**Hand-over after the customer visit**

The customer fits arm prostheses and shows them at clinics and trade fairs. They want a right-hand bionic prosthesis with five moving digits, standing on a display forearm, which visitors can drive and handle. They take 200 a year.

**What it must do**
- Each finger opens and closes by itself. The thumb flexes, and also swings 90° across the palm, both under power. Any of these moves takes 1.5 s at most in free air.
- Grip force at the pads: at least 5 N at a finger and 10 N at the thumb. It picks up 0.45 kg between finger and thumb.
- With the power off, three hooked fingers carry 10 kg each, 30 kg in all, and any pad of an open digit takes a 50 N push.
- A digit knocked shut, or a thumb knocked sideways, gives way unharmed.
- The wrist turns by hand through 180°, stays where it is left, and never twists its wires off.

**Limits**
- Palm at most 95 mm across the knuckles. Height at most 480 mm with all fingers open, for their showcase.
- 810 g complete.

**Fits with**
- The customer's muscle-sensing armband, by low-energy radio. The radio must pass the European radio rules.
- Their chargers: 9 to 22 V, 3.5 x 1.35 mm plug.

**Surroundings**
Indoors, with dust, greasy fingers and strangers' hands. Nothing may pinch skin between thumb and palm. One obvious switch stops all movement. Their technician must be able to change a finger with hand tools.

**Our side**
We are a small prosthetics firm with milling, turning, printing, laminating, painting and bench assembly. Outside suppliers do castings, sheet metal, mouldings, springs, gears, heat treatment, circuit boards and catalogue drives.

---

## What a visitor's push does to a small joint

The 50 N push sizes the fingers. I make a finger 96 mm long and 16 mm wide, with 40 mm between its two joints. A link curls the tip 90° while the knuckle turns 78°, so one motor serves both joints.

On an open finger the pad lies 88 mm from the knuckle and 49 mm from the middle joint, which turns 1.20 times as fast there. The push therefore acts on a lever of 88 + 1.20 × 49 = 147 mm and asks 7.35 N m of the knuckle. A crank that fits inside the finger has a lever of 6.85 mm, so its link pulls 7,350 / 6.85 = 1,070 N.

A hooked finger is easier: 100 N at 31 mm gives 3,100 / 6.9 = 450 N.

| Choice | Taken | Weighed | Why it loses |
|---|---|---|---|
| Finger drive | Lead screw in the palm, pulling a link | Worm wheel at the knuckle, 6 mm pitch radius | 7,350 / 6 = 1,225 N on a tooth 5 mm wide of module 0.6: 1,225 / (5 × 0.6 × 0.35) = 1,170 MPa |
| | | Cord over pulleys | On the same lever it carries the same 1,070 N, and it stretches |
| Thumb swing | Worm and wheel | Spur gears | Run back with the power off |
| Palm structure | Milled aluminium | Printed nylon | About a fortieth of the stiffness under the 30 kg hook |
| Forearm | Printed nylon, lacquered | Carbon laminate | Screens the radio inside it |

## One drive, used five times

A 12 mm gearmotor turns an M4 x 0.7 screw. The nut pushes a slider down two guide rods, and the slider pulls the link. The thread locks itself, so no digit needs a brake.

- **Force:** 2π × 60 N mm × 0.31 / 0.7 mm = 167 N. Rod friction (11%) and the return spring (6 N) leave 142 N.
- **Grip:** 142 × 6.85 = 970 N mm, and 970 / 147 = 6.6 N at the open finger's pad, its weakest position.
- **Speed:** 800 rpm × 0.7 mm = 9.3 mm/s. The 11.1 mm stroke takes 1.2 s.
- **Thrust:** an F6-12M bearing, rated 1,590 N static, takes the 1,070 N.
- **Screw:** the 3 mm thread relief sees 1,070 / 7.07 = 151 MPa.
- **Link:** 2 x 1.5 mm of hard stainless strip sees 1,070 / 3 = 357 MPa.

The nut only pushes. A knock that shuts the finger carries the slider away from it, and the spring brings the slider back. This spring also opens the digit, with 3.7 N open and 6.0 N closed.

The knuckle pin carries about 1,630 N, from the drive link and the tip's link together. A 3 mm pin straight in nylon cheeks 3.1 mm long would press with 815 / 9.3 = 88 MPa. Aluminium bushes of 7 mm, with 2.9 mm in full contact, bring that to 815 / 20.3 = 40 MPa.

## A thumb that swings, and slips when knocked

The same drive lies inside the thumb and pushes a strut against the carrier, on a lever of about 17 mm. At the rated 2.1 N m the open thumb's pad gives 2,100 / 136 mm = 15 N, and more as it closes. A 50 N push puts 400 N into the strut, which buckles at about 820 N (π² × 190,000 × 1.6 / 60.4²).

For the swing, a shorter gearmotor lies across the wrist plate. Its single-start worm turns a 30-tooth wheel: 0.05 N m × 30 × 0.24 = 0.36 N m. The 4.3° lead angle locks it. A tolerance ring between wheel and carrier slips at 1.8 N m, and a magnet on the carrier's axle gives the true angle afterwards.

A moulded rubber gaiter closes the gap between thumb and palm. Whether it clears the index finger's drive all through the thumb's swing is still to be checked.

## The hook load, and a wrist with wires through it

The finger drives sit in channels of a 5.5 mm frame on the back of the wrist plate. The load lies in front of the frame, so a rib ties it to the front of the plate.

The wrist turns on two 6803 bearings round a 12 mm wire bore. Six sprung balls at 16.5 mm radius click every 30° and hold about 6 × 13 N × 16.5 mm = 1.3 N m before friction. Two 4 mm pins stop the turn at ±90°.

## A foot for table clamps

On its bare rim the forearm would reach only 31 mm from the wrist's axis on the thumb side, and 9.2 N × 31 / 425 = 0.7 N at the fingertips would tip it over. So it stands on a 3 mm aluminium plate with an ear on either side, 62 mm from the middle. Two screw clamps with 50 mm of throat, packed with each arm, hold the ears to the table's edge. Unclamped it still tips at under 1 N, so visitors get it only when it is clamped.

- **Clamps:** a 50 N push at the pad asks 50 × 0.417 = 21 N m. Over the plate's half width of 40 mm that is 525 N, or 263 N a clamp. I buy clamps rated for 1,000 N.
- **Plate:** where the ears leave the forearm it sees 263 × 42 / (69 × 3² / 6) = 107 MPa.
- **Screws:** the hardest pulled of the three sits 69.5 mm from the rim over which the arm tips, and takes 21,000 × 69.5 / (69.5² + 2 × 21.5²) = 254 N. Its insert pulls on 50 mm² of nylon with 5 MPa.
- **Lugs:** they run 20 mm up the 1.4 mm wall, which takes the pull with 254 / (2 × 20 × 1.4) = 4.5 MPa of shear. How far the wall bends beside them is to be tested with the same push.

## Pieces at 200 hands a year

This volume pays for moulds only where the material needs them.

| Pieces | Material | Process | What it asks of the shape |
|---|---|---|---|
| Frame, rib, wrist plate, drive housings, thumb body and carrier | Aluminium 7075-T6 | Milled | Few set-ups, cutter-sized inner corners |
| Posts, thumb flange, worm housing, base plate | Aluminium 6061-T6 | Milled | The same |
| Collar, wrist ring | Aluminium 6061-T6 | Turned, then milled | Fits cut in one chucking, or the second in jaws bored to the first |
| Wrist neck, knuckle bushes | Aluminium 7075-T6 | Turned | The same |
| Sliders, nuts | Phosphor bronze | Milled | The slider's rod holes reamed before its sleeves are cut free |
| Worm wheel | Phosphor bronze | Turned, hobbed | No throat, so the hob runs straight through |
| Lead screws, worm | Stainless 303 | Turned | Room for the thread tool to run out |
| Links | Stainless 301 strip | Laser-cut, reamed | Flat |
| Finger segments, thumb tip, covers, forearm | PA12 | Powder printed | Ways out for powder, reamed pin holes |
| Gaiter; pads | CR; NBR rubber | Moulded | Must peel off its cores; pegs on the parting |

Motors, bearings, standard pins, screws, battery, switch, charge socket and table clamps are bought.

## Power and leads

A 7.4 V, 2.2 Ah pack stands in the forearm over the power board, with its fuse, charger and radio. The red switch cuts all drives. Five gripping digits draw 5 × 0.85 = 4.25 A, under the 5 A fuse.

Two power wires and a serial pair pass through the wrist to a plug. The board under the back shell drives all six motors. The thumb's lead crosses its rotation axis through the carrier, so the swing bends it little. The fingers hold no wires.

## Building it, and changing a finger

1. Build each finger complete with drive and post.
2. Build up the wrist plate with neck, frame, worm drive, rib, thumb and flange.
3. Slide the fingers into the frame, then fit the board.
4. Pull on the gaiter, pin the thumb's tip and close the covers.
5. Fit the wrist bearings and detent, join the plug and drive three screws through the collar.

To change a finger, take off both covers and the hand board, unplug the motor and undo two screws. Two of the back shell's screws sit under the wrist plate, 33 mm above the forearm, and need a short hex key.

## Against the brief

| Target | Verdict |
|---|---|
| Moves within 1.5 s | Fingers met in free air, at 1.2 s both ways: the spring's 3.7 N × 6.85 = 25 N mm lifts a 17 g finger, which asks at most 0.17 N × 96 = 16 N mm. Thumb to be tested: its motors allow 1.1 s for flexion and 1.0 s for the 90° swing, but both work against the gaiter, and only the spring opens the thumb |
| 5 N finger, 10 N thumb | Finger met, with 6.6 N. The thumb has 15 N before the gaiter's resistance, which may take 5 N × 136 mm = 0.68 N m and has to be measured. Both are at their weakest, open |
| Pick up 0.45 kg | To be tested; the rubber must grip with friction over 4.4 / (2 × 6.6) = 0.33 |
| 30 kg hooked | To be tested; frame stress is estimated at 135 MPa |
| 50 N on a pad | To be tested; the nylon round the knuckle bushes, at 40 MPa, has the least margin |
| Gives way to knocks | To be tested on the first sample; the loose slider and the slipping ring are there for it |
| Wrist 180°, stays put | Turn met: the pins allow ±90°, which is also the most that the wires twist; how many turns they last is to be tested. It stays put at the 30° clicks, with 1.3 N m against 0.6 N m from 0.45 kg at the thumb's reach; between them only friction holds it, so that part is missed |
| Palm 95 mm | Met: 85 mm |
| Height 480 mm | Met: 425 mm |
| 810 g | Missed: about 975 g (forearm 318, palm 460, carrier 25, thumb 102, fingers 4 × 17), and 10 g of wire |
| Charger fit | Plug met: the socket is 3.5 x 1.35 mm, for 24 V. The charger is specified for 9 to 22 V, but 9 V leaves only 0.6 V over the full pack's 8.4 V, so try that end first |
| Armband and radio rules | To be tested: the link with the customer's own armband, whose protocol I need from them, and the radio to EN 300 328 |
| No pinching at the thumb | To be tested; the gaiter covers the gap, but its folds must not nip either |
| One switch | Met: the red button breaks the only supply to all six motors, and screws and worm lock |
| Finger change with hand tools | Met, but both covers and the board come off |

**Trade-offs, the last two still open**
- The thumb slips under about 17 N sideways at its pad (1.8 N m / 0.103 m).
- The return spring has little to spare when it must lift the thumb and gaiter against gravity. The gaiter's stiffness is unknown, so this needs a trial. If the thumb doesn't open, it must get a stiffer spring than the fingers, at some cost in grip.
- The knuckles are unsealed and will need cleaning and grease. How often, in a fair's dust, has to be found out, and the customer asked whether their technician will do it; if not, the knuckles need seals.
## Drifts between clicks, weighs too much

- In the wrist, a sprung friction ring that holds over 0.6 N m at every angle must replace the balls. Its spring force and wear have to be worked out, and the clicks go.
- The mass buys metal drives. Motors and battery alone weigh 232 g. The 175 g above the limit are three quarters of that, so trimming won't find them: will the customer take 985 g, plus the two clamps?

The model that follows still has the balls. It isn't released until the friction ring is in it; the weight needs the customer's answer before the first batch.

design.py (build123d, millimetres) builds the pieces and their assembly, and ends with product, the parts list, where each made piece names the folder of its shop programs. Its other words: bodies: what moves as one, the first standing still; joins: how the copies of a body hold; joints: a tree, each at 0 in the pose drawn; stops: copies that meet at the end of a range; loops: pins that close a linkage; couples: gears, screws, belts and cables; followers: pushed along until they touch; springs: their two ends; order: each copy with the way it comes from, and how far; show: about six seconds of the product at work; slings: cloth or cord fast to two bodies; bends: pressed aside as the other moves; yearly: how many are made in a year; spec: the ratings, loads, sizes and flows of such a product; drives: what moves each axis; tools: tool points with their payload; harnesses: wires and cables with their ends, holds and runs, cut to length. Part 1 of 4:

FILE: design.py
"""Right myoelectric hand prosthesis with six motors, on its display forearm."""

import functools
import math
from bisect import bisect
from itertools import accumulate

from build123d import *


# Forearm
ARM_H, ARM_WALL, ARM_GROOVE = 168, 1.4, (4.5, 0.4)
ARM = [(3, 6, 37.5), (18, 6, 37.6), (36, 5.3, 36.2), (56, 4.5, 34.3), (78, 3.8, 32.3), (103, 3.2, 30.6), (126, 2.5, 29.2), (148, 1.3, 28.2), (ARM_H, 0, 27.5)]  # height, centre x, radius
ARM_WAVE = [(-45, 143), (-26, 144), (-17, 140), (-9, 127), (3, 112), (16, 101), (24, 108), (29, 128), (45, 140)]  # the groove round its upper third: across, height
ARM_WAVE_TURN = -20
FOOT_X, FOOT_TURN = ARM[0][1], 15  # the foot's fittings are turned with the switch
SWITCH_Z, SWITCH_HOLE, JACK_HOLE = 13.2, 12.2, 8.2
PANEL_R, PANEL_T = 36.3, 3  # flat seats for switch and charge socket
JACK_AT = 40
BASE_D, BASE_T, BASE_Z, BASE_SCREW_R, BASE_SCREWS = 80, 3, 0, 32, (90, 210, 330)  # the forearm's rim stands on it
BASE_EAR, BASE_LUG_H = (62, 12), 20  # a table clamp sits on either ear: distance, radius
CRADLE_X, CRADLE_Z, CRADLE_FLOOR, CRADLE_WALL, CRADLE_H, CRADLE_EAR = 4.5, 38, 2.5, 1.4, 27, 26
PACK_W, PACK_T, PACK_H, PACK_PLAY = 37, 19, 68, 0.8  # two 18650 cells side by side
FOAM_W, FOAM_D, FOAM_T, FOAM_FITTED = 30, 7, 5, 3.4
LEAD_HOLE, LEAD_AT = (12, 7, 2), (7, -6)  # passes the pack's plug
TIE_POST, TIE_POST_L = (-17, -15, 2), 14  # x, y, radius
POWER_W, POWER_D, POWER_T, POWER_Y, POWER_SCREW_X, POWER_SCREW_Y, POWER_POST = 44, 27, 1.6, 10.5, 18.5, 7, 5
POWER_HOLES = [(x, POWER_Y - POWER_SCREW_Y) for x in (-POWER_SCREW_X, POWER_SCREW_X)]

# Wrist
SOCKET_D, SOCKET_H, GLUE_GAP = 43, 10, 0.5  # the collar's spigot, bonded into the forearm
COLLAR_D, SEAM_Z, COLLAR_TOP = 46, 187, 198
COLLAR_BORE = 40
COLLAR_SLOT, COLLAR_SLOT_Z, COLLAR_SLOT_AT = (7.5, 2, 2), 171, -79
RING_SCREWS, RING_SCREW_Z, RING_SCREW_SUNK, RING_THREAD = (30, 90, 150), 183.5, 0.2, 6.2
RING_FOOT, RING_BORE, RING_RIM, RING_DISH = 173.5, 24, 1.5, 2
RING_POCKET, RING_POCKETS_AT = (4, 11, 7.5), range(30, 360, 60)  # lighten it between the springs: width, half angle, depth
RING_NOTCH, RING_NOTCH_AT = (5, 6), -172
MOAT_R, MOAT_W, MOAT_FLOOR, DRAIN = 18.25, 6.5, 189, (60, 189.8, 2)  # angle, height, diameter
WRIST_BEARING, WRIST_BEARING_Z = (17, 26, 5, 19.9), (175.5, 191)  # 6803: bore, outside, width, inner ring
WRIST_TURN, WRIST_STOP, STOP_AT = 90, (4, 14), -15  # two pins hang from the wrist plate into the moat, and meet its ends
MOAT_END = STOP_AT + WRIST_TURN - math.degrees((MOAT_W - WRIST_STOP[0]) / 2 / MOAT_R)
DISC_D, DISC_T, DISC_Z, NECK_FLATS = 38, 1.5, 171.6, 15
DETENTS, DETENT_R, DETENT_HOLE, DETENT_D, BALL_D, BALLS_AT = range(0, 360, 30), 16.5, 2, 3.2, 4, range(0, 360, 60)
DETENT_SPRING, DETENT_BORE, DETENT_ROOF = (3.9, 0.7, 8, 12.2), 4.1, 186.5  # outside, wire, coils, free length
BALL_Z = DISC_Z + DISC_T + BALL_D / math.sqrt(2) - DETENT_D / 2
BALL_CROWN = math.sqrt((BALL_D / 2) ** 2 - (DETENT_SPRING[0] / 2 - DETENT_SPRING[1]) ** 2)  # where the spring's bore sits on the ball, over its middle
BALL_LIFT, DETENT_FITTED = DISC_Z + DISC_T + BALL_D / 2 - BALL_Z, DETENT_ROOF - BALL_Z - BALL_CROWN
NECK_D, NECK_T, NECK_PILOT, NECK_PCD, WIRE_BORE = 29, 5, 15, 23, 12
PLATE_Z, PLATE_T, PLATE_EDGE = 201.5, 4.5, 1
NECK_FOOT, NECK_WAIST, NECK_SHOULDER, NECK_TOP = 169, 16.5, 19.5, PLATE_Z + 2
DECK = PLATE_Z + PLATE_T
LINER_D, LINER_BORE, LINER_HEAD, LINER_FOOT, LINER_POST = 11.6, 9.6, 14.6, 167, 11
PLATE = [(-15.5, -7, 13), (15.5, -7, 13), (14.5, 7, 13), (-10, 10, 10), (-20, 8, 8)]  # x, y, radius

# Palm: height, x from, to, y from, to, fullness (palm, back), widest line
PALM = [(DECK, -31, 31, -22, 22, (2.7, 2.7), -1), (215, -31.5, 31.5, -22.5, 22, (2.7, 2.8), -1), (226, -35, 35, -23.5, 22, (2.8, 3.2), -1),
        (239, -38, 38, -24, 21, (3, 3.7), -1), (254, -40, 40, -24, 19, (3.5, 4), -1), (272, -41, 41, -23.5, 16, (4.2, 4), -1),
        (290, -41.5, 41.5, -22, 14, (5, 4.2), -1), (303, -42, 42, -19.5, 13, (5, 4.8), -1), (317, -42, 42, -15.5, 12.5, (5, 5), -1)]
COVER_WALL, SEAM_Y, SEAM_JOG, SEAM_GAP, BAND_H = 1.5, -2.5, (3.5, 273, 281), 0.4, 8  # round the gaiter the seam steps forward: y, from z, to z
BUTTON_Z, BUTTON_D, BUTTON_SEAT, BUTTON_FACE = 289, 19, -19.5, -22.3
BROW, BROW_PEAK = ((-18.5, 13.5), (-21.6, 11.2)), 305  # the blend over the button: y and radius of its foot and its crest
BUTTON_FLANGE, BUTTON_PLAY, BUTTON_FOAM = 1, 0.35, (8, 12, 3)
PALM_RIBS = [291.5 + 4.4 * k for k in range(4)]
SHELL_LUGS, LUG_R = [(-22, -15.2), (22, -15.2)], 2.7  # a driver passes the collar
TAB_W, TAB_T, TAB_Y, TAB_SCREWS, TAB_THREAD = 21, 2, 20, [(-7, 204), (7, 204)], 5
SHELL_BOSSES, COVER_BOSSES = [(-22, 302), (22, 302)], [(-21, 284), (21, 284)]
PILLAR_D, PILLAR_BORE, PILLAR_FLOOR, PRINTED_CLEAR = 6.8, 4.4, 2, 2.4

# Fingers: the knuckle pivot is the origin, y points out of the palm and z along the open finger
FINGERS = ("index", "middle", "ring", "little")
KNUCKLE_PITCH, KNUCKLE_Y, KNUCKLE_Z, FAN = 22.5, -3, (325.5, 328.5, 326.5, 323), (-3, -1, 1, 3)
KNUCKLE_RANGE = 78
CURL = (0, KNUCKLE_RANGE, KNUCKLE_RANGE, KNUCKLE_RANGE)
FIRST_L, FINGER_W = 40, 16
POST_W, POST_FOOT, POST_TOP, POST_FRONT, POST_BASE_T = 9, -8.5, 8, 3, 4.5
POST = [(POST_FOOT, 5.6, -12.6), (-5.5, POST_W / 2, -11.3), (2.5, POST_W / 2, -9.2), (6.8, 3.8, -8), (POST_TOP, 2.8, -7)]  # height, half width, back
POST_BASE, POST_EDGE, POST_CORNER = (21.7, -13.5, 15.5), 9, 9  # width, back, front; the outer posts end with the palm
POST_SLOT, POST_LINK_WAY = (-5.5, 3), (4.5, 9.4)  # back and floor; from and to
POST_PIN, CRANK_PIN, TIP_PIN = (-4, 5.5), (6.6, 5.8), (5.2, 3.1)  # crossed four-bar and 8.8 mm crank
FINGER_PIN, PIVOT_D, PIN_D, PRESS, RUN = 3, 2.5, 2, 0.02, 0.03  # pins in a finger's nylon, the thumb's pivots, all others
KNURL, KNURL_L = 0.06, 2.5  # on the pins that sit in plastic
KNUCKLE_BUSH, KNUCKLE_BUSH_X, NYLON_PRESS = (7, 3.2), POST_W / 2 + 0.1, 0.08  # outside, length
LINK_T, EYE_WALL, LINK_W, LINK_SLOT, DRIVE_LINK_L, DRIVE_LINK_W = 1.5, 1, 2.4, 2, 31.8, 2
TONGUE_W, TONGUE_R, CHEEK_R, SIDE_PLAY = 8.6, 6, 7, 0.2
KNUCKLE_R, CRANK_LUG, TIP_LUG, TIP_HUB = 5.2, 3, 3.4, 2.6  # nylon round the pins
FIRST = [(-8, -7.6, 7.6, -8, 11, 5, 2), (5, -8, 8, -7.5, 11, 5, 2), (14, -7.9, 7.9, -7.5, 10, 4, 2), (25, -7.5, 7.5, -6.5, 9, 3.5, 2), (33, -7.8, 7.8, -7, 8.5, 4, 2), (40, -8, 8, -8, 8.5, 4, 2), (49, -7.5, 7.5, -8, 8.5, 4, 2)]
TIP = [(0, -7.5, 7.5, -7, 8, 3), (9, -7.2, 7.2, -6, 8, 3), (20, -6.7, 6.7, -4, 9, 2.7), (31, -6.4, 6.4, -2, 10.5, 2.5), (39, -6.8, 6.8, 0, 13.5, 2.4), (47, -6.6, 6.6, 3.5, 16, 2.3), (52, -5.6, 5.6, 6.5, 16.5, 2.2), (55, -3.8, 3.8, 9, 15.8, 2), (56.3, -1.6, 1.6, 11.4, 14.4, 2)]
PAD_SEAT, PAD_LEAN, PAD_PEGS = (8, 36), 7, (4, 13.5)  # y and z of the pad's heel
CREASE = (0.8, 0.35)  # where the last joint would be: width, depth
PEG_D, PEG_BARB, PEG_NECK, PEG_L = (4.2, 2.5), 0.5, 1.2, 2.4
TIP_HOLLOW, THUMB_HOLLOW, POWDER_WAY = ((1.6, 13), (4.6, 33), 9), ((-4.8, 6), (-6.6, 22.5), 9.5), 4.6  # from and to (y, z), diameter

# Linear drive, the same in all five digits: the lead screw lies on z, under the knuckle pivot
CAP_FOOT, HOUSING_SPIGOT = POST_FOOT - POST_BASE_T, 1  # the housing's end sits in a pocket of the post
HOUSING_TOP = CAP_FOOT + HOUSING_SPIGOT
HOUSING_W, HOUSING_L, HOUSING_BACK, HOUSING_FRONT, END_WALL, TOP_WALL = 12, 37, -7, 11.6, 3.5, 5.5
HOUSING_END, HOUSING_EDGES, HOUSING_SEAT, CAP_SEAT = HOUSING_TOP - HOUSING_L, (0.8, 2.2), 1.5, 2.5  # edges: back, front
HOUSING_BORE, CAP_BORE, ROD_POCKET = 4.8, 4, 2.2
WINDOW, LINK_WAY = (-3.5, 10.3, 2), (3, 5.2)  # back, front, radius; width, back
HOUSING_SCREWS, END_SCREWS = (-23, -41), [(-3.8, 8), (3.8, 8)]
HOUSING_SLOT, THUMB_BAR_SLOT = (6, -34, -30), (5, -76, -49)  # lighten the housing's back and the thumb's body: width, from and to
RODS, ROD_D, ROD_L, ROD_PROUD = [(-3.9, 4.6), (3.9, 4.6)], 2.5, 36, 2
SCREW_BEARING = (3, 7, 3, 4.3)  # 683: bore, outside, width, inner ring
SCREW_THRUST, WORM_THRUST = (6, 12, 4.5, 1.3), (3, 8, 3.5, 1)  # F6-12M and F3-8M: bore, outside, height, shaft washer
THRUST_D, THRUST_H = WORM_THRUST[1:3]
THRUST_ROOF, THRUST_POCKET = HOUSING_TOP + 2, (12.4, 7, 2.7)  # across, the width of its side openings, deep
END_PLAY = 0.3  # over the lower bearing, in which the screw slides; the return spring keeps it on its thrust bearing
SCREW_D, SCREW_LEAD, SCREW_COLLAR, SCREW_WAY, SCREW_SPIGOT = 4, 0.7, (7.6, 1.2), 8, 3.3  # M4; the collar's diameter and thickness
TANG, TANG_L, TANG_SLOT = 1, 2.1, 2.7  # the slot's floor stays 0.4 clear of the tang when the end play is used up
SCREW_SHOULDER = THRUST_ROOF - SCREW_THRUST[2]
SCREW_L = SCREW_SHOULDER - HOUSING_END - SCREW_BEARING[2] - END_PLAY
JOURNAL_D, JOURNAL_L, SCREW_RELIEF = SCREW_BEARING[0] - 0.04, 3.2, (3, 1.5)
SCREW_NECK = SCREW_COLLAR[1] + SCREW_RELIEF[1]
NUT_H, NUT_D, NUT_FLANGE, NUT_FLOAT = 4, 6, 1.5, 0.2
NUT_BOSS = (NUT_H - NUT_FLANGE) / 2
SLIDER_FOOT, SLIDER_TOP, SLIDER_FRONT, SLIDER_PIN_Y, SLIDER_PIN_L, CLEVIS_Y = -3, 4 + NUT_BOSS, 10, 8, 8, 6.5
EAR_R, EARS = 2.1, (-8, 6.3)  # the slider's sleeves on the rods: radius, from and to
RETURN_SPRING, SPRING_POCKET = (7.1, 0.53, 13.5, 39.8), (7.4, SLIDER_TOP - 2.5)  # outside, wire, coils, free length; across, roof
SPRING_Y, SPRING_ROOF_R = 0.25, 3.4  # it stands midway between the housing's back and the slider's sleeves
MOTOR_PLATE_T, MOTOR_PLATE_BACK, HEAD_ROOM, RELIEF_D = 3, -4.5, (3.4, 1.7), 5
MOTOR_D, MOTOR_L, SHORT_MOTOR_L, GEARHEAD_L, END_CAP_L = 12, 35, 30, 12, 4
MOTOR_PILOT, MOTOR_SHAFT, MOTOR_THREAD, MOTOR_SCREWS = 4, 2, 3.5, [(-4, 0), (4, 0)]
MOTOR_FACE = HOUSING_END - MOTOR_PLATE_T

# Palm frame and hand board
FRAME_BACK, FRAME_FRONT, FRAME_TOP, FRAME_HALF, LEG, ARCH_Z = -13.7, -8.2, 309, 36, (11, 25.5), 277
CHANNEL_W, CHANNEL_END, FRAME_WINDOW, TIE_HOLE = HOUSING_W + 0.1, -83, 4, (-14.5, 237, 3.5)  # x, z, diameter
FOOT_BACK, FOOT_FRONT, FOOT_SPAN, KNEE = -17.8, -12.3, (9, 19), (225.5, 231)  # the legs step back behind the worm drive: y, y, x, z
FOOT_SCREWS, FOOT_PINS = [(-12.5, -15), (12.5, -15)], [(-16.7, -15), (16.7, -15)]
FOOT_THREAD, FOOT_PIN_HOLE = 7, 4.5
RIB_X, RIB_T, RIB_TOP, RIB_FOOT, RIB_FOOT_SCREWS, RIB_SCREWS = 19.6, 6, 273, (1.2, 13.4), (4.2, 10.4), (236.5, 252, 269)
RIB_WINDOWS = [((6.8, 219.5, 3), (5, 228.5, 2.9)), ((0.3, 243.8, 4), (0, 245.2, 3.8)), ((-1.9, 258.5, 2.6), (-2.3, 261.5, 2.2))]  # y, z, radius
BOARD_W, BOARD_H, BOARD_T, BOARD_Z, BOARD_Y = 62, 46, 1, 251, -15
BOARD_SCREWS = [(-20, 262), (20, 262), (-21, 293), (21, 293)]
MOTOR_SOCKETS = {1: -24, 2: -12, 3: 0, 4: 12, 6: 24}  # number and x: index, thumb flexion, middle, ring, little
BOARD_HOLES, BOARD_BOSS, BOARD_CORNER = [(x, z - BOARD_Z - BOARD_H / 2) for x, z in BOARD_SCREWS], 4.5, 1

# Thumb: r runs out from its rotation axis, z up
THUMB_AXIS, THUMB_SPREAD, THUMB_TURN, THUMB_RANGE = (-18, 7), 20, (-10, 80), 35
THUMB_JOINT, THUMB_RISE = (99.5, 260), 22
THUMB_TIP_PIVOT, THUMB_PIVOT, THUMB_ANCHOR = (2.5, 0), (-8, -91.5), (9, -86.4)  # y and z of its drive
THUMB_TIP_PIN, THUMB_LINK_BOW, THUMB_LINK_X, THUMB_LINK_W = (2, 17.5), 8, 7.2, 5
THUMB_HUB_W, THUMB_HUB_R, THUMB_CAP_T, THUMB_CAP_RIM, THUMB_BAR_T, THUMB_TONGUE = 6, 3, 5, 1, 3.5, 6
THUMB_CAP_BACK, THUMB_CAP_TOP, THUMB_CAP_BEVEL = HOUSING_BACK - THUMB_CAP_RIM, CAP_FOOT + THUMB_CAP_T, 2  # the curled tip passes the bevel
THUMB_EYE, THUMB_SHOULDER, THUMB_BAR_END, STRUT_T, STRUT_SLOT = 3, 6.5, -18, 2, 2.5
THUMB_TIP = [(-7.3, -6, 6, -2.5, 2.5, 3), (-4.5, -9, 9, -6.5, 5.8, 3.5), (0, -10, 10, -9.8, 6.8, 4), (6, -10.3, 10.3, -11.6, 6, 4), (11, -10.5, 10.5, -12.4, 5.6, 4), (17, -10.5, 10.5, -13.2, 6.8, 4),
             (24, -10, 10, -13.9, 5.7, 3.2), (32, -8.3, 8.3, -14.8, 1.2, 2.5), (37.5, -5.8, 5.8, -15.4, -4.8, 2.2), (40.5, -2, 2, -14.4, -10.6, 2)]
THUMB_PAD_SEAT, THUMB_PAD_LEAN, THUMB_PAD_PEGS = (0, 22.5), -46, (4.5, 13.5)
CARRIER_T, CARRIER_Z, CARRIER_BACK, CARRIER_SPINE, CARRIER_TAIL, CARRIER_WIRE = 11, (217.5, 239.5), -4.5, 4.5, -8.5, (5.1, 227)
CARRIER_GROMMET, STOP_LUG = (4, 5, 11), (5, 6)  # bore, outside, length; width, depth
ANCHOR_PIN, LINK_SPACER, BASE_PIN_L = (14, 4, 1), (2.2, 4, 1.5), 10  # length, head, its height; bore, outside, length
AXLE_D, AXLES, BUSH = 4, ((201.8, 20), (231, 16)), (5.5, 4, 9.5, 0.75)  # foot and length; outside, length, flange, its thickness
SPIGOT_FOOT = DECK + BUSH[3] + 0.05
FLANGE_Z, FLANGE_T, FLANGE_H, FLANGE_X, FLANGE_W, FLANGE_SCREWS, FLANGE_THREAD = 240.5, 5, 12, -19.5, 6.8, (243, 249.5), 6
MAGNET, SENSOR_W, SENSOR_D, SENSOR_T, SENSOR_AT, SENSOR_THREAD = (4, 3), 23, 12, 1, (-10.5, 10), 5
SENSOR_HOLES, SENSOR_BOSS = [(1.5, 2.8), (1.5, -2.8)], 2.3
MODULE, WHEEL_TEETH, WHEEL_W, WHEEL_HUB, WHEEL_ROOM, TOLERANCE_RING, BACKLASH = 0.6, 30, 5, 12, 10, (8, 9.5, 10), 0.08
WORM_D, WORM_L, WORM_COLLAR, WORM_Z = 8, 7.6, (5.5, 4.2), 214.5  # single start, 4.3 degrees of lead; the collars' diameter and reach
WORM_Y, WORM_LEAD = THUMB_AXIS[1] - (MODULE * WHEEL_TEETH + WORM_D) / 2, math.degrees(math.atan(MODULE / WORM_D))
WORM_BUSH, WORM_SHIM = (3, 5, 2), (3, 6, 0.2)  # bore, outside, length; the shim is picked to take up the end play
SLEEVE_D, SLEEVE_POCKET, SLEEVE_WEB, SLEEVE_PROUD = 10.5, 1.2, 0.8, 1
# Along the worm, from its middle away from the motor: the floors of its two thrust bearings, and the outer ends of sleeve and bush
WORM_FLOORS = (-WORM_COLLAR[1] - WORM_SHIM[2] - THRUST_H, WORM_COLLAR[1] + THRUST_H)
WORM_ENDS = (WORM_FLOORS[0] - SLEEVE_WEB - SCREW_BEARING[2], WORM_FLOORS[1] + WORM_BUSH[2])
WORM_BOX, WORM_BOX_FRONT, WORM_BOX_TOP = (THUMB_AXIS[0] - WORM_ENDS[1], THUMB_AXIS[0] - WORM_ENDS[0] - SLEEVE_PROUD), 1, 225
WORM_BORE, WORM_BOX_SCREWS, WORM_PLATE_SCREWS, WORM_BOX_THREAD = (9.5, 5.5), [(-21.3, 222.2), (-15.1, 222.2)], [(-5.1, -6.3), (0, 8.2)], 5
WHEEL_FOOT = CARRIER_Z[0] - TOLERANCE_RING[2] - WORM_Z
BRACKET_SCREWS = [*((x, FOOT_BACK, z) for x, z in WORM_BOX_SCREWS), *((FLANGE_X, FRAME_BACK, z) for z in FLANGE_SCREWS)]

# Gaiter: r and z of its upper and lower line, and how far it reaches to the back and the palm side
GAITER_WALL, GAITER_LIP, GAITER_BEAD, GAITER_GRIP = 0.9, 4, (1.5, 0.9), 0.2  # the bead's width and height
GAITER = [(-14, 250, -14, 222, -9, 12), (-9, 258, -9, 216, -12, 18), (-3, 264, -3, 212, -15, 22), (3, 269, 3, 210.5, -17, 23.5), (9, 272, 9, 209.5, -18, 24), (14, 274, 14, 206.5, -18.5, 24),
          (19, 274.5, 19, 203, -19.5, 23.5), (24, 273, 25, 201.5, -20, 23), (27.5, 269.5, 31, 200.5, -17.3, 22), (30.5, 264, 35.5, 202, -15, 20), (33.5, 261, 40, 202.3, -20, 21.5), (37, 259.8, 45, 206.3, -15, 18.5),
          (41, 262.2, 50, 207.8, -20, 20), (46, 259.8, 56, 211.5, -14.5, 16.5), (50, 263.3, 62, 213, -19, 17.5), (54.5, 263.2, 68, 219.5, -14, 15.5), (58.5, 263, 73.5, 223.8, -15, 15),
          (62, 263, 79, 227.5, -15, 15), (66, 263.3, 83, 234.8, -14.8, 14), (70, 264.3, 87, 238.8, -14.5, 13), (74, 266.3, 91, 242.3, -14.5, 12.5), (77.5, 269.3, 95.5, 245.3, -14.5, 12.5), (81, 273.3, 100, 247.7, -15, 13.5)]
GAITER_FULL, GAITER_CREASES = 2.6, (0, 6, 9, 11, 13, 15, 18, 22)
# Three creases go on as pleats all round: their depth at the upper and the lower line, and their roots to the back and the palm side
PLEATS, PLEAT_GAP, PLEAT_FULL = {9: (12, 4.5, -10.5, 17), 11: (7, 4.5, -10.5, 13), 13: (3.5, 4, -10.5, 12)}, 1, (3.6, 2.6)
LIP_FOOT, LIP_BACK = DECK + 1.3, COVER_WALL + GAITER_WALL
HOOP_DEPTH, HOOP_PLAY, HOOP_PILLAR, HOOP_FOOT, HOOP_STAY = 4.5, 0.15, (-20.5, 13, 267), (3, 16.4), (-12, -0.5, 15.4, 17.6, 220)  # the gaiter's frame; its stay: x, x, y, y, top
CUFF_Z, CUFF_RIB, CUFF_NOTCH = -15.6, 2, (-11.5, 1)  # the rib's middle and width; the link's way
CUFF_GROOVE, CUFF_FLANGE = (-8.6, 8.6, -10, 12.7, 5), (-10.4, 10.4, -11.8, 14, 8)  # x, x, y, y, radius

# Standard parts
BEARING_FIT = 0.01
SCREW_SEAT, WRIST_SEAT = SCREW_BEARING[1] - BEARING_FIT, WRIST_BEARING[1] + BEARING_FIT  # N7, H7
PITCH = {1.6: 0.35, 2: 0.4, 2.5: 0.45, 3: 0.5, 4: 0.7}
CLEAR = {1.6: 1.8, 2: 2.2, 2.5: 2.7, 3: 3.2}
CAP_HEAD = {1.6: (3, 1.5), 2: (3.8, 1.5), 2.5: (4.5, 2), 3: (5.5, 2.5)}  # ISO 4762: head, key
SUNK_HEAD, SUNK_KEY = 2.24, {2: 1.3, 2.5: 1.5, 3: 2}  # ISO 10642
LEAD_IN, SLIP, QUARTERS = 0.3, 0.06, (0, 90, 180, 270)
CLIP_T, CLIP_SLOT, CLIP_GROOVE, CLIP_LUG, CLIP_B, CLIP_HOLE, CLIP_WIDE, CLIP_GAP = 1, 1.1, 16.2, 3.8, 2.3, 1.7, 3.4, 3.3  # DIN 471 17 x 1
CLIPS_Z = (WRIST_BEARING_Z[0], DISC_Z + CLIP_SLOT - CLIP_T)  # tops of the grooves under the bearing and the detent disc
SWITCH_BEZEL, SWITCH_CAP, SWITCH_DOME, SWITCH_TRAVEL, SWITCH_DEPTH, SWITCH_TAGS = 16.5, 13, 3.2, 1.2, 14, 5
JACK_DEPTH, JACK_TAGS, TAG_L = 12, 2.6, 4
TACT_W, TACT_H, TACT_KNOB, TACT_TRAVEL = 5.2, 1.5, 2, 0.25


LOW, HIGH = (Align.CENTER, Align.CENTER, Align.MIN), (Align.CENTER, Align.CENTER, Align.MAX)
UPRIGHT = Plane((0, 0, 0), x_dir=(0, 0, 1), z_dir=(0, 1, 0))
X, Y, Z = Vector(1, 0, 0), Vector(0, 1, 0), Vector(0, 0, 1)


def section(x, y0, y1, z0, z1, n, mid):
    """The outline across X at x: y0 to y1 wide at height mid, z0 to z1 high. n (above, below): 2 an ellipse, 6 nearly square."""
    y, half, edges = (y0 + y1) / 2, (y1 - y0) / 2, []
    for high, power in zip((z1 - mid, z0 - mid), n):
        turns = [k * math.pi / 400 for k in range(401)]
        rise = [abs(math.sin(t)) ** (2 / power) if 0 < k < 400 else 0 for k, t in enumerate(turns)]
        fine = [Vector(x, y + half * math.copysign(abs(math.cos(t)) ** (2 / power), math.cos(t)), mid + high * r) for t, r in zip(turns, rise)]
        run = [0, *accumulate((b - a).length for a, b in zip(fine, fine[1:]))]
        spots = [(bisect(run, s := run[-1] * k / 12) - 1, s) for k in range(1, 12)]
        points = [fine[0], *(fine[i] + (fine[i + 1] - fine[i]) * ((s - run[i]) / (run[i + 1] - run[i])) for i, s in spots), fine[-1]]
        ways = [Vector(0, 0, way * high).normalized() * (run[-1] / 12) for way in (1, -1)]
        edges.append(Edge.make_spline(points, ways, parameters=list(range(13)), scale=False))
    return Wire(edges)


def even(rows, count=18):
    """Rows at even steps, on curves that pass through the given ones and never overshoot them."""
    flat = [(*r[:5], *(r[5] if isinstance(r[5], tuple) else (r[5], r[5])), r[6] if len(r) > 6 else (r[3] + r[4]) / 2) for r in rows]
    steps = [math.hypot(b[0] - a[0], max(abs(v - u) for u, v in zip(a[1:5], b[1:5]))) for a, b in zip(flat, flat[1:])]
    rates = [[(v - u) / h for u, v in zip(a, b)] for a, b, h in zip(flat, flat[1:], steps)]
    slopes = [rates[0], *([2 * p * q / (p + q) if p * q > 0 else 0 for p, q in zip(a, b)] for a, b in zip(rates, rates[1:])), rates[-1]]
    out = []
    for i in range(count):
        s, k = i * sum(steps) / (count - 1), 0
        while k < len(steps) - 1 and s > steps[k]:
            s, k = s - steps[k], k + 1
        t, h = s / steps[k], steps[k]
        r = [(1 + 2 * t) * (1 - t) ** 2 * a + t * (1 - t) ** 2 * h * p + t * t * (3 - 2 * t) * b + t * t * (t - 1) * h * q for a, b, p, q in zip(flat[k], flat[k + 1], slopes[k], slopes[k + 1])]
        out.append((*r[:5], (r[5], r[6]), r[7]))
    return out


def body(rows):
    """A smooth solid along z through rows (z, x0, x1, y0, y1, fullness, widest line)."""
    return Solid.make_loft([UPRIGHT * section(*r) for r in even(rows)])


def polar(r, angle, z=0):
    return Vector(r * math.cos(math.radians(angle)), r * math.sin(math.radians(angle)), z)


def outline(*rounds):
    """A face of lines and arcs, anticlockwise round (x, y, radius); a negative radius is hollow, and (x, y) a sharp corner."""
    rounds = [(Vector(*c[:2]), c[2] if len(c) > 2 else 0) for c in rounds]
    pairs = list(zip(rounds, rounds[1:] + rounds[:1]))
    out = [math.degrees(math.atan2((b - a).Y, (b - a).X) - math.acos((ra - rb) / (b - a).length)) for (a, ra), (b, rb) in pairs]
    edges = []
    for k, ((a, ra), (b, rb)) in enumerate(pairs):
        if ra:
            swept = (out[k] - out[k - 1]) % math.copysign(360, ra)
            edges.append(Edge.make_three_point_arc(*(a + polar(ra, out[k - 1] + swept * f) for f in (0, 0.5, 1))))
        edges.append(Edge.make_line(a + polar(ra, out[k]), b + polar(rb, out[k])))
    return Face(Wire(edges))


def oblong(x0, x1, y0, y1, r):
    return outline((x0 + r, y0 + r, r), (x1 - r, y0 + r, r), (x1 - r, y1 - r, r), (x0 + r, y1 - r, r))


def block(x0, x1, y0, y1, z0, z1):
    return Solid.make_box(x1 - x0, y1 - y0, z1 - z0, Plane((x0, y0, z0)))


def across(face, width, mode=Mode.ADD):
    """A side view (y, z), extruded evenly to both sides."""
    extrude(Plane.YZ.offset(-width / 2) * face, amount=width, dir=X, mode=mode)


def turned(*profile, mode=Mode.ADD):
    """A half section (radius, z), revolved about z."""
    revolve(Plane.XZ * outline(*profile), Axis.Z, mode=mode)


def hole(at, along, d, depth, sink=0):
    """A hole from a face, countersunk at 90 degrees to the diameter sink."""
    mouth = Plane(at, z_dir=along)
    add(Solid.make_cylinder(d / 2, depth, mouth), mode=Mode.SUBTRACT)
    if sink:
        add(Solid.make_cone(sink / 2, d / 2, (sink - d) / 2, mouth), mode=Mode.SUBTRACT)


def tapped(at, along, d, depth):
    """A blind thread, its core drilled two pitches deeper."""
    hole(at, along, d, depth)
    hole(at, along, d - PITCH[d], depth + 2 * PITCH[d])


def sunk(at, along, d, depth):
    hole(at, along, CLEAR[d], depth, SUNK_HEAD * d)


def cross_hole(spot, d):
    hole((-20, *spot), X, d, 40)


def long_hole(wide, low, high):
    """Through what lies behind a drive's window."""
    extrude(Plane.XZ.offset(-WINDOW[0]) * outline((0, low, wide / 2), (0, high, wide / 2)), amount=10, dir=-Y, mode=Mode.SUBTRACT)


def swing(point, angle):
    """A point (y, z) of a digit, bent toward the palm."""
    c, s = math.cos(math.radians(angle)), math.sin(math.radians(angle))
    return point[0] * c + point[1] * s, point[1] * c - point[0] * s


def lean(a, b):
    return math.degrees(math.atan2(b[0] - a[0], b[1] - a[1]))


# Frames of the digits. A thumb frame has y along r, and x toward the palm side.
KNUCKLES = [Pos((k - 1.5) * KNUCKLE_PITCH, KNUCKLE_Y, KNUCKLE_Z[k]) * Rot(0, FAN[k], 0) for k in range(4)]
THUMB = Pos(*THUMB_AXIS) * Rot(0, 0, 90 - THUMB_SPREAD)
THUMB_RAY = Pos(0, *THUMB_JOINT) * Rot(THUMB_RISE - 90, 0, 0) * Pos(0, -THUMB_TIP_PIVOT[0], -THUMB_TIP_PIVOT[1])
THUMB_END = THUMB * Pos(0, *THUMB_JOINT) * Rot(0, 0, 180)
FOOT = Pos(FOOT_X, 0) * Rot(0, 0, FOOT_TURN)
WORM = Plane((THUMB_AXIS[0], WORM_Y, WORM_Z), x_dir=-Y, z_dir=-X).location
SENSOR = Pos(*SENSOR_AT, FLANGE_Z + FLANGE_H) * Rot(180, 0, 0)
CRADLE = Pos(CRADLE_X, 0, CRADLE_Z) * Rot(0, 0, FOOT_TURN)


def spot(frame, x, y, z):
    return (frame * Pos(x, y, z)).position


def way(frame, direction):
    return spot(frame, *direction) - frame.position


def radial(angle, r, z):
    """A frame on a round wall, with z pointing outward."""
    return Rot(0, 0, angle) * Pos(r, 0, z) * Rot(0, 90, 0)


SWITCH, JACK = FOOT * radial(-90, PANEL_R, SWITCH_Z) * Rot(0, 0, 90), FOOT * radial(JACK_AT, PANEL_R, SWITCH_Z)
CARRIER_PIVOT, CARRIER_ANCHOR = (tuple(spot(THUMB_RAY, 0, *p))[1:] for p in (THUMB_PIVOT, THUMB_ANCHOR))
THUMB_CRANK = (THUMB_JOINT[0] - THUMB_TIP_PIN[0], THUMB_JOINT[1] + THUMB_TIP_PIN[1])
COUPLING_L, THUMB_COUPLING_L = math.dist(POST_PIN, (TIP_PIN[0], FIRST_L + TIP_PIN[1])), math.dist(CARRIER_ANCHOR, THUMB_CRANK)
PAD, THUMB_PAD = Pos(0, *PAD_SEAT) * Rot(-PAD_LEAN, 0, 0), Pos(0, *THUMB_PAD_SEAT) * Rot(-THUMB_PAD_LEAN, 0, 0)
PACK_Z = CRADLE_FLOOR + FOAM_FITTED
DECK_SCREWS = [*FOOT_SCREWS, *((RIB_X, y) for y in RIB_FOOT_SCREWS)]
STOP_PINS = [tuple(polar(MOAT_R, angle))[:2] for angle in (STOP_AT, 180 - STOP_AT)]


# Forearm


def arm_body(inset, past=0):
    rows = [(z + past * ((z == ARM_H) - (z == ARM[0][0])), x, r - inset) for z, x, r in ARM]
    return Solid.make_loft([Wire.make_circle(r, Plane((x, 0, z), x_dir=Y, z_dir=Z)) for z, x, r in rows])


def make_forearm():
    with BuildSketch(Plane.XZ.rotated((0, 0, ARM_WAVE_TURN))) as groove:
        with BuildLine():
            wave = Spline(*ARM_WAVE, mode=Mode.PRIVATE)
            upper, lower = (Spline(*(wave @ (k / 24) + Z.cross(wave % (k / 24)) * side * ARM_GROOVE[0] / 2 for k in range(25))) for side in (1, -1))
            for end in (0, 1):
                Line(upper @ end, lower @ end)
        make_face()
    with BuildPart() as fittings:
        for angle in BASE_SCREWS:
            extrude(FOOT * Rot(0, 0, angle) * Pos(0, 0, BASE_Z + BASE_T) * outline((BASE_SCREW_R, 0, 4), (42, 0, 4)), amount=BASE_LUG_H, dir=Z)
        for angle in (0, 180):
            extrude(CRADLE * Rot(0, 0, angle) * Pos(0, 0, CRADLE_FLOOR) * outline((CRADLE_EAR, 0, 4), (42, 0, 4)), amount=8, dir=Z)
        add(CRADLE * block(-40, 40, -2, 2, PACK_Z + PACK_H, PACK_Z + PACK_H + 5))  # bridge over the pack
        for seat, r in ((SWITCH, 9.5), (JACK, 7)):
            add(seat * Solid.make_cylinder(r, PANEL_T + 3, Plane.XY.offset(-PANEL_T)))
        add(block(-40, 40, -40, 40, ARM_H - 2, ARM_H))
        add(Pos(0, 0, ARM_H - SOCKET_H) * Solid.make_cylinder(SOCKET_D / 2 + 2, SOCKET_H))
        for angle in range(15, 180, 30):  # ribs round the collar's socket
            add(Rot(0, 0, angle) * block(-40, 40, -1, 1, ARM_H - SOCKET_H, ARM_H))
        add(arm_body(ARM_WALL - 1, 1), mode=Mode.INTERSECT)
    with BuildPart() as forearm:
        add(arm_body(0))
        extrude(groove.sketch, amount=50, both=True, mode=Mode.SUBTRACT)
        add(arm_body(ARM_GROOVE[1]))
        add(arm_body(ARM_WALL, 1), mode=Mode.SUBTRACT)
        add(fittings.part)
        hole((0, 0, ARM_H), -Z, SOCKET_D + GLUE_GAP, SOCKET_H, SOCKET_D + 1.5)
        for angle in BASE_SCREWS:
            hole(spot(FOOT, *polar(BASE_SCREW_R, angle, BASE_Z + BASE_T)), Z, 4, 6.5)
        for x in (-CRADLE_EAR, CRADLE_EAR):
            hole(spot(CRADLE, x, 0, CRADLE_FLOOR), Z, 4, 6.5)
        for seat, d, flat in ((SWITCH, SWITCH_HOLE, 17.6), (JACK, JACK_HOLE, 11)):
            hole(seat.position, -way(seat, Z), d, PANEL_T + 1)
            hole(seat.position, way(seat, Z), flat, 3)
    return forearm.part


# Covers


@functools.cache
def palm_body(inset=0):
    rows = [(z, x0 + inset, x1 - inset, y0 + inset, y1 - inset, *rest) for z, x0, x1, y0, y1, *rest in PALM]
    return body([(rows[0][0] - 3 - inset, *rows[0][1:]), *rows[1:-1], (rows[-1][0] + inset, *rows[-1][1:])])


@functools.cache
def gaiter_body(inset=0, folds=len(GAITER_CREASES) - 1):
    wires, rows = [], GAITER_CREASES[folds] + 1
    for k, (r1, z1, r0, z0, back, front) in enumerate(GAITER[:rows]):
        near = GAITER[max(k - 1, 0):k + 2]
        up = Vector(0, r1 - r0, z1 - z0)
        cut = Plane((0, r0, z0), x_dir=up.cross(X), z_dir=up)
        top, foot = (inset * min(max(1 / Vector(0, b[i] - a[i], b[i + 1] - a[i + 1]).normalized().dot(cut.x_dir) for a, b in zip(near, near[1:])), 1.5 if inset < 0 else 2) for i in (0, 2))
        flank = max(2 * abs(b[4] - a[4]) / ((b[0] + b[2] - a[0] - a[2]) / 2) for a, b in zip(near, near[1:])) * (inset > 0 and k in GAITER_CREASES[1:])
        past = 0.5 * inset * ((k == rows - 1) - (k == 0))
        glancing = 1.75 if inset < 0 else 1  # keeps the lip's width where it lies flat on the palm
        wires.append(THUMB * (cut * section(past, glancing * inset - front, -back - inset * math.hypot(1, flank), foot, up.length - top, (GAITER_FULL,) * 2, up.length / 2)))
    first, *rest = (Solid.make_loft(wires[a:b + 1]) for a, b in zip(GAITER_CREASES[:folds], GAITER_CREASES[1:]))
    return first.fuse(*rest) if rest else first


@functools.cache
def palm_skin():
    """Both covers as one wall, open under the knuckle posts, over the wrist plate and round the gaiter."""
    with BuildPart() as skin:
        add(palm_body())
        for knuckle, back in zip(KNUCKLES, (1, 0, 0, 1)):  # tendon ridges
            a, b = spot(knuckle, 0, 0, -8), spot(knuckle, 0, 0, -40)
            a, b = Vector(a.X, -11.6 + 1.6 * back, 318), Vector(b.X, -18.8 + 2.2 * back, 290)
            add(Solid.make_cone(5.5, 3, (b - a).length, Plane(a, x_dir=(b - a).cross(-X), z_dir=b - a)))
        for z in PALM_RIBS:  # grip ribs across the palm
            add(palm_body(-0.6) & block(-50, 50, 3, 30, z - 1.1, z + 1.1))
        add(block(-50, 50, -30, 30, DECK + BAND_H - 0.3, DECK + BAND_H + 0.3) - palm_body(0.4), mode=Mode.SUBTRACT)  # seam of the wrist band
        add(palm_body(COVER_WALL) - block(-50, 50, -30, 30, DECK - 10, DECK + 1.2), mode=Mode.SUBTRACT)
        add(block(-50, 50, -30, 30, DECK - 10, DECK), mode=Mode.SUBTRACT)
        extrude(Pos(0, 0, DECK) * outline(*((x, y, r - 0.3) for x, y, r in PLATE)), amount=1.2, dir=Z, mode=Mode.SUBTRACT)
        for knuckle in KNUCKLES:
            add(knuckle * block(-KNUCKLE_PITCH / 2, KNUCKLE_PITCH / 2, -30, 30, CAP_FOOT - SEAM_GAP, 10), mode=Mode.SUBTRACT)
        add(gaiter_body(-0.1, 2), mode=Mode.SUBTRACT)
    return skin.part


def beyond_seam(side):
    forward, low, high = SEAM_JOG
    for toward, seam in ((X, [(SEAM_Y, DECK - 1)]), (-X, [(forward, DECK - 1), (forward, low), (SEAM_Y, high)])):
        extrude(Pos(0, -side * SEAM_GAP / 2) * (Plane.YZ * outline(*seam, (SEAM_Y, 340), (side * 40, 340), (side * 40, DECK - 1))), amount=60, dir=toward, mode=Mode.SUBTRACT)


def make_back_shell():
    brow = [Plane.XZ.offset(-y) * outline((0, BUTTON_Z, r), (0, *tip)) for (y, r), tip in zip(BROW, ((BROW_PEAK, 1.5), (BUTTON_Z + 7, 5)))]
    with BuildPart() as shell:
        add(palm_skin())
        beyond_seam(1)
        add(Solid.make_loft([face.outer_wire() for face in brow]) - palm_body(COVER_WALL / 2))
        add(gaiter_body(-GAITER_LIP - 0.6, 2) - gaiter_body(-GAITER_LIP, 2) - palm_body(0.3) - block(-60, 60, -40, 60, DECK - 20, DECK + BAND_H), mode=Mode.SUBTRACT)  # seam of the margin round the gaiter
        for x, y in SHELL_LUGS:  # each takes an M2 insert
            add(Solid.extrude(Pos(0, 0, DECK) * outline((x, y, LUG_R), (1.2 * x, y - 8, 2 * LUG_R)), Z * 6) & palm_body(COVER_WALL / 2))
            hole((x, y, DECK), Z, 3, 4.8)
        for x, z in SHELL_BOSSES:
            add(Solid.make_cylinder(3.2, 12, Plane((x, FRAME_BACK, z), z_dir=-Y)) & palm_body(COVER_WALL / 2))
            hole((x, FRAME_BACK, z), -Y, 3, 3.8)
        add(Solid.make_cylinder(BUTTON_D / 2 + 2.5, 6, Plane((0, BUTTON_SEAT, BUTTON_Z), z_dir=-Y)) & palm_body(COVER_WALL / 2))
        hole((0, BUTTON_SEAT, BUTTON_Z), Y, BUTTON_D + 3, 3)
        hole((0, BUTTON_SEAT, BUTTON_Z), -Y, BUTTON_D + 0.5, 8)
        add(Solid.make_cone(BUTTON_D / 2, BUTTON_D / 2 + 4, 4, Plane((0, BUTTON_SEAT - 1.1, BUTTON_Z), z_dir=-Y)), mode=Mode.SUBTRACT)  # dish round the button
    return shell.part


def pillar_bore(x, z):
    hole((x, FRAME_FRONT, z), Y, PRINTED_CLEAR, PILLAR_FLOOR + 1)
    hole((x, FRAME_FRONT + PILLAR_FLOOR, z), Y, PILLAR_BORE, 30)


def make_palm_cover():
    with BuildPart() as cover:
        add(palm_skin())
        beyond_seam(-1)
        extrude(Plane.XZ.offset(-TAB_Y) * oblong(-TAB_W / 2, TAB_W / 2, PLATE_Z - 1, DECK + 3, 2), amount=TAB_T, dir=Y)  # tab over the wrist plate's edge
        for x, z in TAB_SCREWS:
            hole((x, TAB_Y + TAB_T, z), -Y, PRINTED_CLEAR, TAB_T, SUNK_HEAD * 2)
        for x, z in COVER_BOSSES:  # pillars between the drives
            add(Solid.make_cylinder(PILLAR_D / 2, 30, Plane((x, FRAME_FRONT, z), z_dir=Y)) & palm_body(COVER_WALL / 2))
            pillar_bore(x, z)
    return cover.part


def make_back_button():
    high, pip = BUTTON_SEAT - BUTTON_FACE, BUTTON_SEAT - BOARD_Y + BOARD_T + TACT_H + BUTTON_PLAY
    with BuildPart() as button:
        with BuildSketch(Plane.XZ):
            with BuildLine():
                Polyline((BUTTON_D / 2, high - 1.2), (BUTTON_D / 2, 0), (BUTTON_D / 2 + 1.2, 0), (BUTTON_D / 2 + 1.2, -BUTTON_FLANGE), (1.5, -BUTTON_FLANGE), (1, pip), (0, pip), (0, high))
                TangentArc((0, high), (BUTTON_D / 2, high - 1.2), tangent=(1, 0))
            make_face()
        revolve(axis=Axis.Z)
    return button.part


def pleat(k, inset, width):
    """A slab on crease k, and the part of it that lies within the pleat's root."""
    (r1, z1, r0, z0, *_), (top, foot, back, front) = GAITER[k], PLEATS[k]
    up = Vector(0, r1 - r0, z1 - z0)
    cut = THUMB * Plane((0, r0, z0), x_dir=up.cross(X), z_dir=up).location
    root = section(-width / 2, inset - front, -back - inset, foot + inset, up.length - top - inset, PLEAT_FULL, up.length / 2)
    return cut * block(-width / 2, width / 2, -30, 30, -5, up.length + 5), cut * Solid.extrude(Face(root), X * width)


@functools.cache
def gaiter_outside():
    with BuildPart() as outside:
        add(gaiter_body(-GAITER_LIP, 2))
        add(palm_body(COVER_WALL + 0.05), mode=Mode.INTERSECT)  # lip, pinched between the covers and the gaiter's frame
        add(block(-60, 60, -40, 40, DECK - 10, LIP_FOOT), mode=Mode.SUBTRACT)
        add(gaiter_body())
        for k in PLEATS:
            slab, root = pleat(k, 0, PLEAT_GAP)
            add(slab - root, mode=Mode.SUBTRACT)
    return outside.part


def link_notch(outer):
    return block(-outer, 0.2 - THUMB_LINK_X, *CUFF_NOTCH, CUFF_Z - 5, 0)


@functools.cache
def gaiter_inside():
    """Its room, less the pleats and the rib behind the cuff that sits in the cuff ring's groove"""
    with BuildPart() as rib:
        add(block(-30, 30, -30, 30, CUFF_Z - CUFF_RIB / 2, CUFF_Z + CUFF_RIB / 2))
        extrude(Pos(0, 0, CUFF_Z) * oblong(*(size - math.copysign(GAITER_GRIP, size) for size in CUFF_GROOVE)), amount=CUFF_RIB, both=True, mode=Mode.SUBTRACT)
        add(link_notch(THUMB_LINK_X + LINK_T + 0.3), mode=Mode.SUBTRACT)
    with BuildPart() as room:
        add(gaiter_body(GAITER_WALL))
        for k in PLEATS:
            slab, root = pleat(k, GAITER_WALL, PLEAT_GAP + 2 * GAITER_WALL)
            add(slab - root, mode=Mode.SUBTRACT)
        add(THUMB * THUMB_RAY * rib.part, mode=Mode.SUBTRACT)
    return room.part


def within_bead(play=0):
    return gaiter_body(GAITER_BEAD[0] + play - GAITER_LIP, 2) - block(-80, 60, -40, 60, DECK - 20, LIP_FOOT + GAITER_WALL + play)


@functools.cache
def behind_lip():
    """The palm's room under the gaiter's lip, less the bead round the lip's edge"""
    return (within_bead() & palm_body(LIP_BACK)) + palm_body(LIP_BACK + GAITER_BEAD[1])


def make_gaiter():
    upright = THUMB.inverse()
    with BuildPart() as gaiter:
        add(upright * gaiter_outside())
        add(upright * gaiter_inside(), mode=Mode.SUBTRACT)
        add(upright * behind_lip(), mode=Mode.SUBTRACT)
    return gaiter.part

def make_gaiter_frame():
    """A hoop behind the gaiter's lip. The bead hooks over it and stays there when a cover comes off"""
    (x, top, z), (left, right, back, front, high), motor = HOOP_PILLAR, HOOP_STAY, KNUCKLES[0] * Pos(0, 0, MOTOR_FACE - 2.3)
    with BuildPart() as hoop:
        add(within_bead(HOOP_PLAY))
        add(palm_body(LIP_BACK - GAITER_GRIP), mode=Mode.INTERSECT)
        add(palm_body(HOOP_DEPTH), mode=Mode.SUBTRACT)
        add(block(left, right, back, front, DECK, high))
        add(gaiter_body(GAITER_WALL, 2), mode=Mode.SUBTRACT)
        extrude(Pos(0, 0, DECK) * outline((*HOOP_FOOT, LUG_R), (left / 2, HOOP_FOOT[1], LUG_R / 2)), amount=PILLAR_FLOOR, dir=Z)
        hole((*HOOP_FOOT, DECK), Z, PRINTED_CLEAR, PILLAR_FLOOR)
        add(Solid.make_cylinder(PILLAR_D / 2, top - FRAME_FRONT, Plane((x, FRAME_FRONT, z), z_dir=Y)))
        pillar_bore(x, z)
        # Where it is thinned, the worm housing and the index finger's drive back it.
        add(block(WORM_BOX[0] - HOOP_PLAY, WORM_BOX[1], FOOT_FRONT, WORM_BOX_FRONT + 0.5, DECK, WORM_BOX_TOP + 0.5), mode=Mode.SUBTRACT)
        hole((*THUMB_AXIS, WORM_Z - WHEEL_W / 2 - 0.5), Z, 2 * WHEEL_ROOM, WHEEL_W + 1)
        add(SENSOR * block(-SENSOR_W / 2, SENSOR_W / 2 + 1, -SENSOR_D / 2 - 0.3, 0, -SENSOR_T - 1, 1), mode=Mode.SUBTRACT)
        hole(motor.position, -way(motor, Z), MOTOR_D + 2 * HOOP_PLAY, MOTOR_L)
        extrude(motor * housing_plan(HOUSING_BACK, HOOP_PLAY), amount=HOUSING_L, dir=way(motor, Z), mode=Mode.SUBTRACT)
    return hoop.part


def make_cuff_ring():
    """A grooved ring on the thumb's drive housing. Its key and the thumb's body hold it against the knuckle's rim"""
    high = CAP_FOOT - THUMB_BAR_END - 0.1
    with BuildPart() as ring:
        extrude(Pos(0, 0, THUMB_BAR_END) * oblong(*CUFF_FLANGE), amount=high, dir=Z)
        extrude(Pos(0, 0, CUFF_Z) * (oblong(-20, 20, -20, 20, 1) - oblong(*CUFF_GROOVE)), amount=CUFF_RIB / 2, both=True, mode=Mode.SUBTRACT)
        extrude(Pos(0, 0, THUMB_BAR_END) * housing_plan(HOUSING_BACK, HOOP_PLAY), amount=high, dir=Z, mode=Mode.SUBTRACT)
        add(block(0.1 - LINK_WAY[0] / 2, LINK_WAY[0] / 2 - 0.1, WINDOW[1] - 1, CUFF_GROOVE[3] - 0.5, HOUSING_TOP - TOP_WALL - WINDOW[2], THUMB_BAR_END + high))
        add(link_notch(20), mode=Mode.SUBTRACT)
    return ring.part


# Fingers


def cap_pocket(rim=SLIP / 2):
    return oblong(-HOUSING_W / 2 - rim, HOUSING_W / 2 + rim, HOUSING_BACK - rim, HOUSING_FRONT + rim, 1 + rim)


def drive_cap_holes(thick):
    """What closes a drive housing: a pocket for its end, the thrust bearing's seat and two counterbored screws"""
    extrude(Pos(0, 0, CAP_FOOT) * cap_pocket(), amount=HOUSING_SPIGOT, dir=Z, mode=Mode.SUBTRACT)
    hole((0, 0, HOUSING_TOP), Z, SCREW_THRUST[1] + RUN, THRUST_ROOF - HOUSING_TOP)
    for x, y in END_SCREWS:
        hole((x, y, CAP_FOOT), Z, CLEAR[2], thick)
        hole((x, y, CAP_FOOT + CAP_SEAT), Z, CAP_BORE, thick)


def post_base(edge):
    wide, back, front = POST_BASE
    (left, rl), (right, rr) = ((POST_EDGE, POST_CORNER) if edge == side else (wide / 2, 2.5) for side in (-1, 1))
    return outline((rl - left, back + rl, rl), (right - rr, back + rr, rr), (right - rr, front - rr, rr), (rl - left, front - rl, rl))


def post_section(half, back, front=POST_FRONT):
    return outline((0, back + half, half), (half - 1.5, front - 1.5, 1.5), (1.5 - half, front - 1.5, 1.5))


def knuckle_post(edge):
    with BuildPart() as post:
        extrude(Pos(0, 0, CAP_FOOT) * post_base(edge), amount=POST_BASE_T, dir=Z)
        loft([Pos(0, 0, z) * post_section(half, back, POST_FRONT - 0.6 * max(z - 2.5, 0)) for z, half, back in POST], ruled=True)
        extrude(Pos(0, 0, POST_SLOT[1]) * outline((0, POST_SLOT[0], LINK_SLOT / 2), (0, 6, LINK_SLOT / 2)), amount=8, dir=Z, mode=Mode.SUBTRACT)  # coupling link
        extrude(Pos(0, 0, CAP_FOOT) * outline(*((0, y, LINK_SLOT / 2) for y in POST_LINK_WAY)), amount=POST_BASE_T, dir=Z, mode=Mode.SUBTRACT)  # drive link
        drive_cap_holes(POST_BASE_T)
        cross_hole((0, 0), FINGER_PIN + RUN)
        cross_hole(POST_PIN, PIN_D - PRESS)
    return post.part


def make_index_post():
    return knuckle_post(-1)


def make_knuckle_post():
    return knuckle_post(0)


def make_little_post():
    return knuckle_post(1)


def make_first_segment():
    gap, fork = POST_W + 2 * SIDE_PLAY, FIRST_L - TONGUE_R - 0.5
    with BuildPart() as segment:
        add(body(FIRST))
        across(outline((0, 0, KNUCKLE_R), (*CRANK_PIN, CRANK_LUG), (10.8, 14), (CHEEK_R, 28), (0, FIRST_L, CHEEK_R), (-9, 30), (-9, 12)), 2 * FINGER_W, Mode.INTERSECT)
        across(outline((-12, -8), (12, -8), (12, 1), (3.4, 2.8), (-0.1, POST_TOP + 0.6), (-12, POST_TOP + 0.6)), gap, Mode.SUBTRACT)  # fork round the post
        across(outline((-6.2, 8), (0, 8), (3, 11.5), (12, 11.5), (12, 34), (-3.5, 34)), TONGUE_W - 1.6, Mode.SUBTRACT)  # hollow, open to the palm
        across(outline((-2, 0), (12, 0), (12, 13), (-2, 13)), LINK_SLOT, Mode.SUBTRACT)
        across(outline((-12, fork), (-2, fork), (1.5, fork - 3), (12, fork - 3), (12, 50), (-12, 50)), TONGUE_W + 2 * SIDE_PLAY, Mode.SUBTRACT)  # fork round the tip segment
        cross_hole((0, 0), KNUCKLE_BUSH[0] - NYLON_PRESS)
        cross_hole((0, FIRST_L), FINGER_PIN - PRESS)
        cross_hole(CRANK_PIN, FINGER_PIN - PRESS)
        cross_hole(POST_PIN, PIN_D + 0.4)  # lets the post's pin in
    return segment.part


def make_knuckle_bush():
    """Spreads the knuckle pin's load in a cheek of the first segment, and runs against the post's side"""
    (outside, length), bore = KNUCKLE_BUSH, FINGER_PIN - PRESS
    with BuildPart() as bush:
        Cylinder(outside / 2, length, align=LOW)
        chamfer(bush.edges().sort_by(Axis.Z)[0], LEAD_IN)
        hole((0, 0, length), -Z, bore, length, bore + 0.4)
        hole((0, 0, 0), Z, bore, length, bore + 0.4)
    return bush.part


def pad_seat(frame, pegs, hollow):
    """The flat for a pad, and the tip's hollow, whose powder runs out by the larger peg's hole."""
    add(frame * block(-15, 15, 0, 20, 0, 40), mode=Mode.SUBTRACT)
    for z, d in zip(pegs, PEG_D):
        hole(spot(frame, 0, 0, z), -way(frame, Y), d + 0.1, PEG_NECK)
        hole(spot(frame, 0, 0.05 - PEG_NECK, z), -way(frame, Y), d + 2 * PEG_BARB + 0.3, PEG_L - PEG_NECK + 0.3)
    foot, top, outlet = Vector(0, *hollow[0]), Vector(0, *hollow[1]), spot(frame, 0, -PEG_L - 1, pegs[0])
    hole(foot, top - foot, hollow[2], (top - foot).length)
    middle = (foot + top) / 2
    hole(middle, outlet - middle, POWDER_WAY, (outlet - middle).length + POWDER_WAY / 2)


def pad(rows, frame, pegs):
    with BuildPart() as soft:
        add(frame.inverse() * body(rows))
        add(block(-15, 15, 0, 20, 0, 40), mode=Mode.INTERSECT)
        for z, d in zip(pegs, PEG_D):  # barbed pegs place it while its glue cures
            add(Solid.make_cylinder(d / 2, PEG_NECK, Plane((0, 0, z), z_dir=-Y)))
            add(Solid.make_cone(d / 2 + PEG_BARB, d / 2 - 0.2, PEG_L - PEG_NECK, Plane((0, -PEG_NECK, z), z_dir=-Y)))
    return soft.part


def make_tip_segment():
    wide, deep = CREASE
    core = body([(z, x0 + deep, x1 - deep, y0 + deep, y1 - deep, n) for z, x0, x1, y0, y1, n in TIP])
    with BuildPart() as segment:
        add(body(TIP))
        add(block(-10, 10, -10, 15, PAD_SEAT[1] - 1.5 - wide, PAD_SEAT[1] - 1.5) - core, mode=Mode.SUBTRACT)
        across(outline((-12, -2), (12, -2), (12, CHEEK_R + 2.5), (0, 0, CHEEK_R + 0.4), (-12, 2)), 2 * FINGER_W, Mode.SUBTRACT)
        across(outline((0, 0, TONGUE_R), (*TIP_PIN, TIP_LUG), (6, 12), (-3.8, 12)), TONGUE_W)
        across(outline((-2, -8), (12, -8), (12, 7), (2.2, 7), (2.2, 2), (0, 0, -TIP_HUB)), LINK_SLOT, Mode.SUBTRACT)  # coupling link
        pad_seat(PAD, PAD_PEGS, TIP_HOLLOW)
        cross_hole((0, 0), FINGER_PIN + RUN)
        cross_hole(TIP_PIN, FINGER_PIN - PRESS)
    return segment.part


def make_finger_pad():
    return pad(TIP, PAD, PAD_PEGS)


def make_thumb_tip():
    with BuildPart() as tip:
        add(body(THUMB_TIP))
        across(outline((0, 0, THUMB_HUB_R + 0.4), (-1, -12), (14, -12), (14, 9)), THUMB_HUB_W + 2 * SIDE_PLAY, Mode.SUBTRACT)  # fork round the knuckle
        extrude(Plane.YZ.offset(THUMB_LINK_X - 0.25) * outline((*THUMB_TIP_PIN, 3.3), (0, 5), (14, -2), (14, 20)), amount=LINK_SLOT, dir=X, mode=Mode.SUBTRACT)
        pad_seat(THUMB_PAD, THUMB_PAD_PEGS, THUMB_HOLLOW)
        cross_hole((0, 0), PIVOT_D - PRESS)
        cross_hole(THUMB_TIP_PIN, PIN_D - PRESS)
    return tip.part
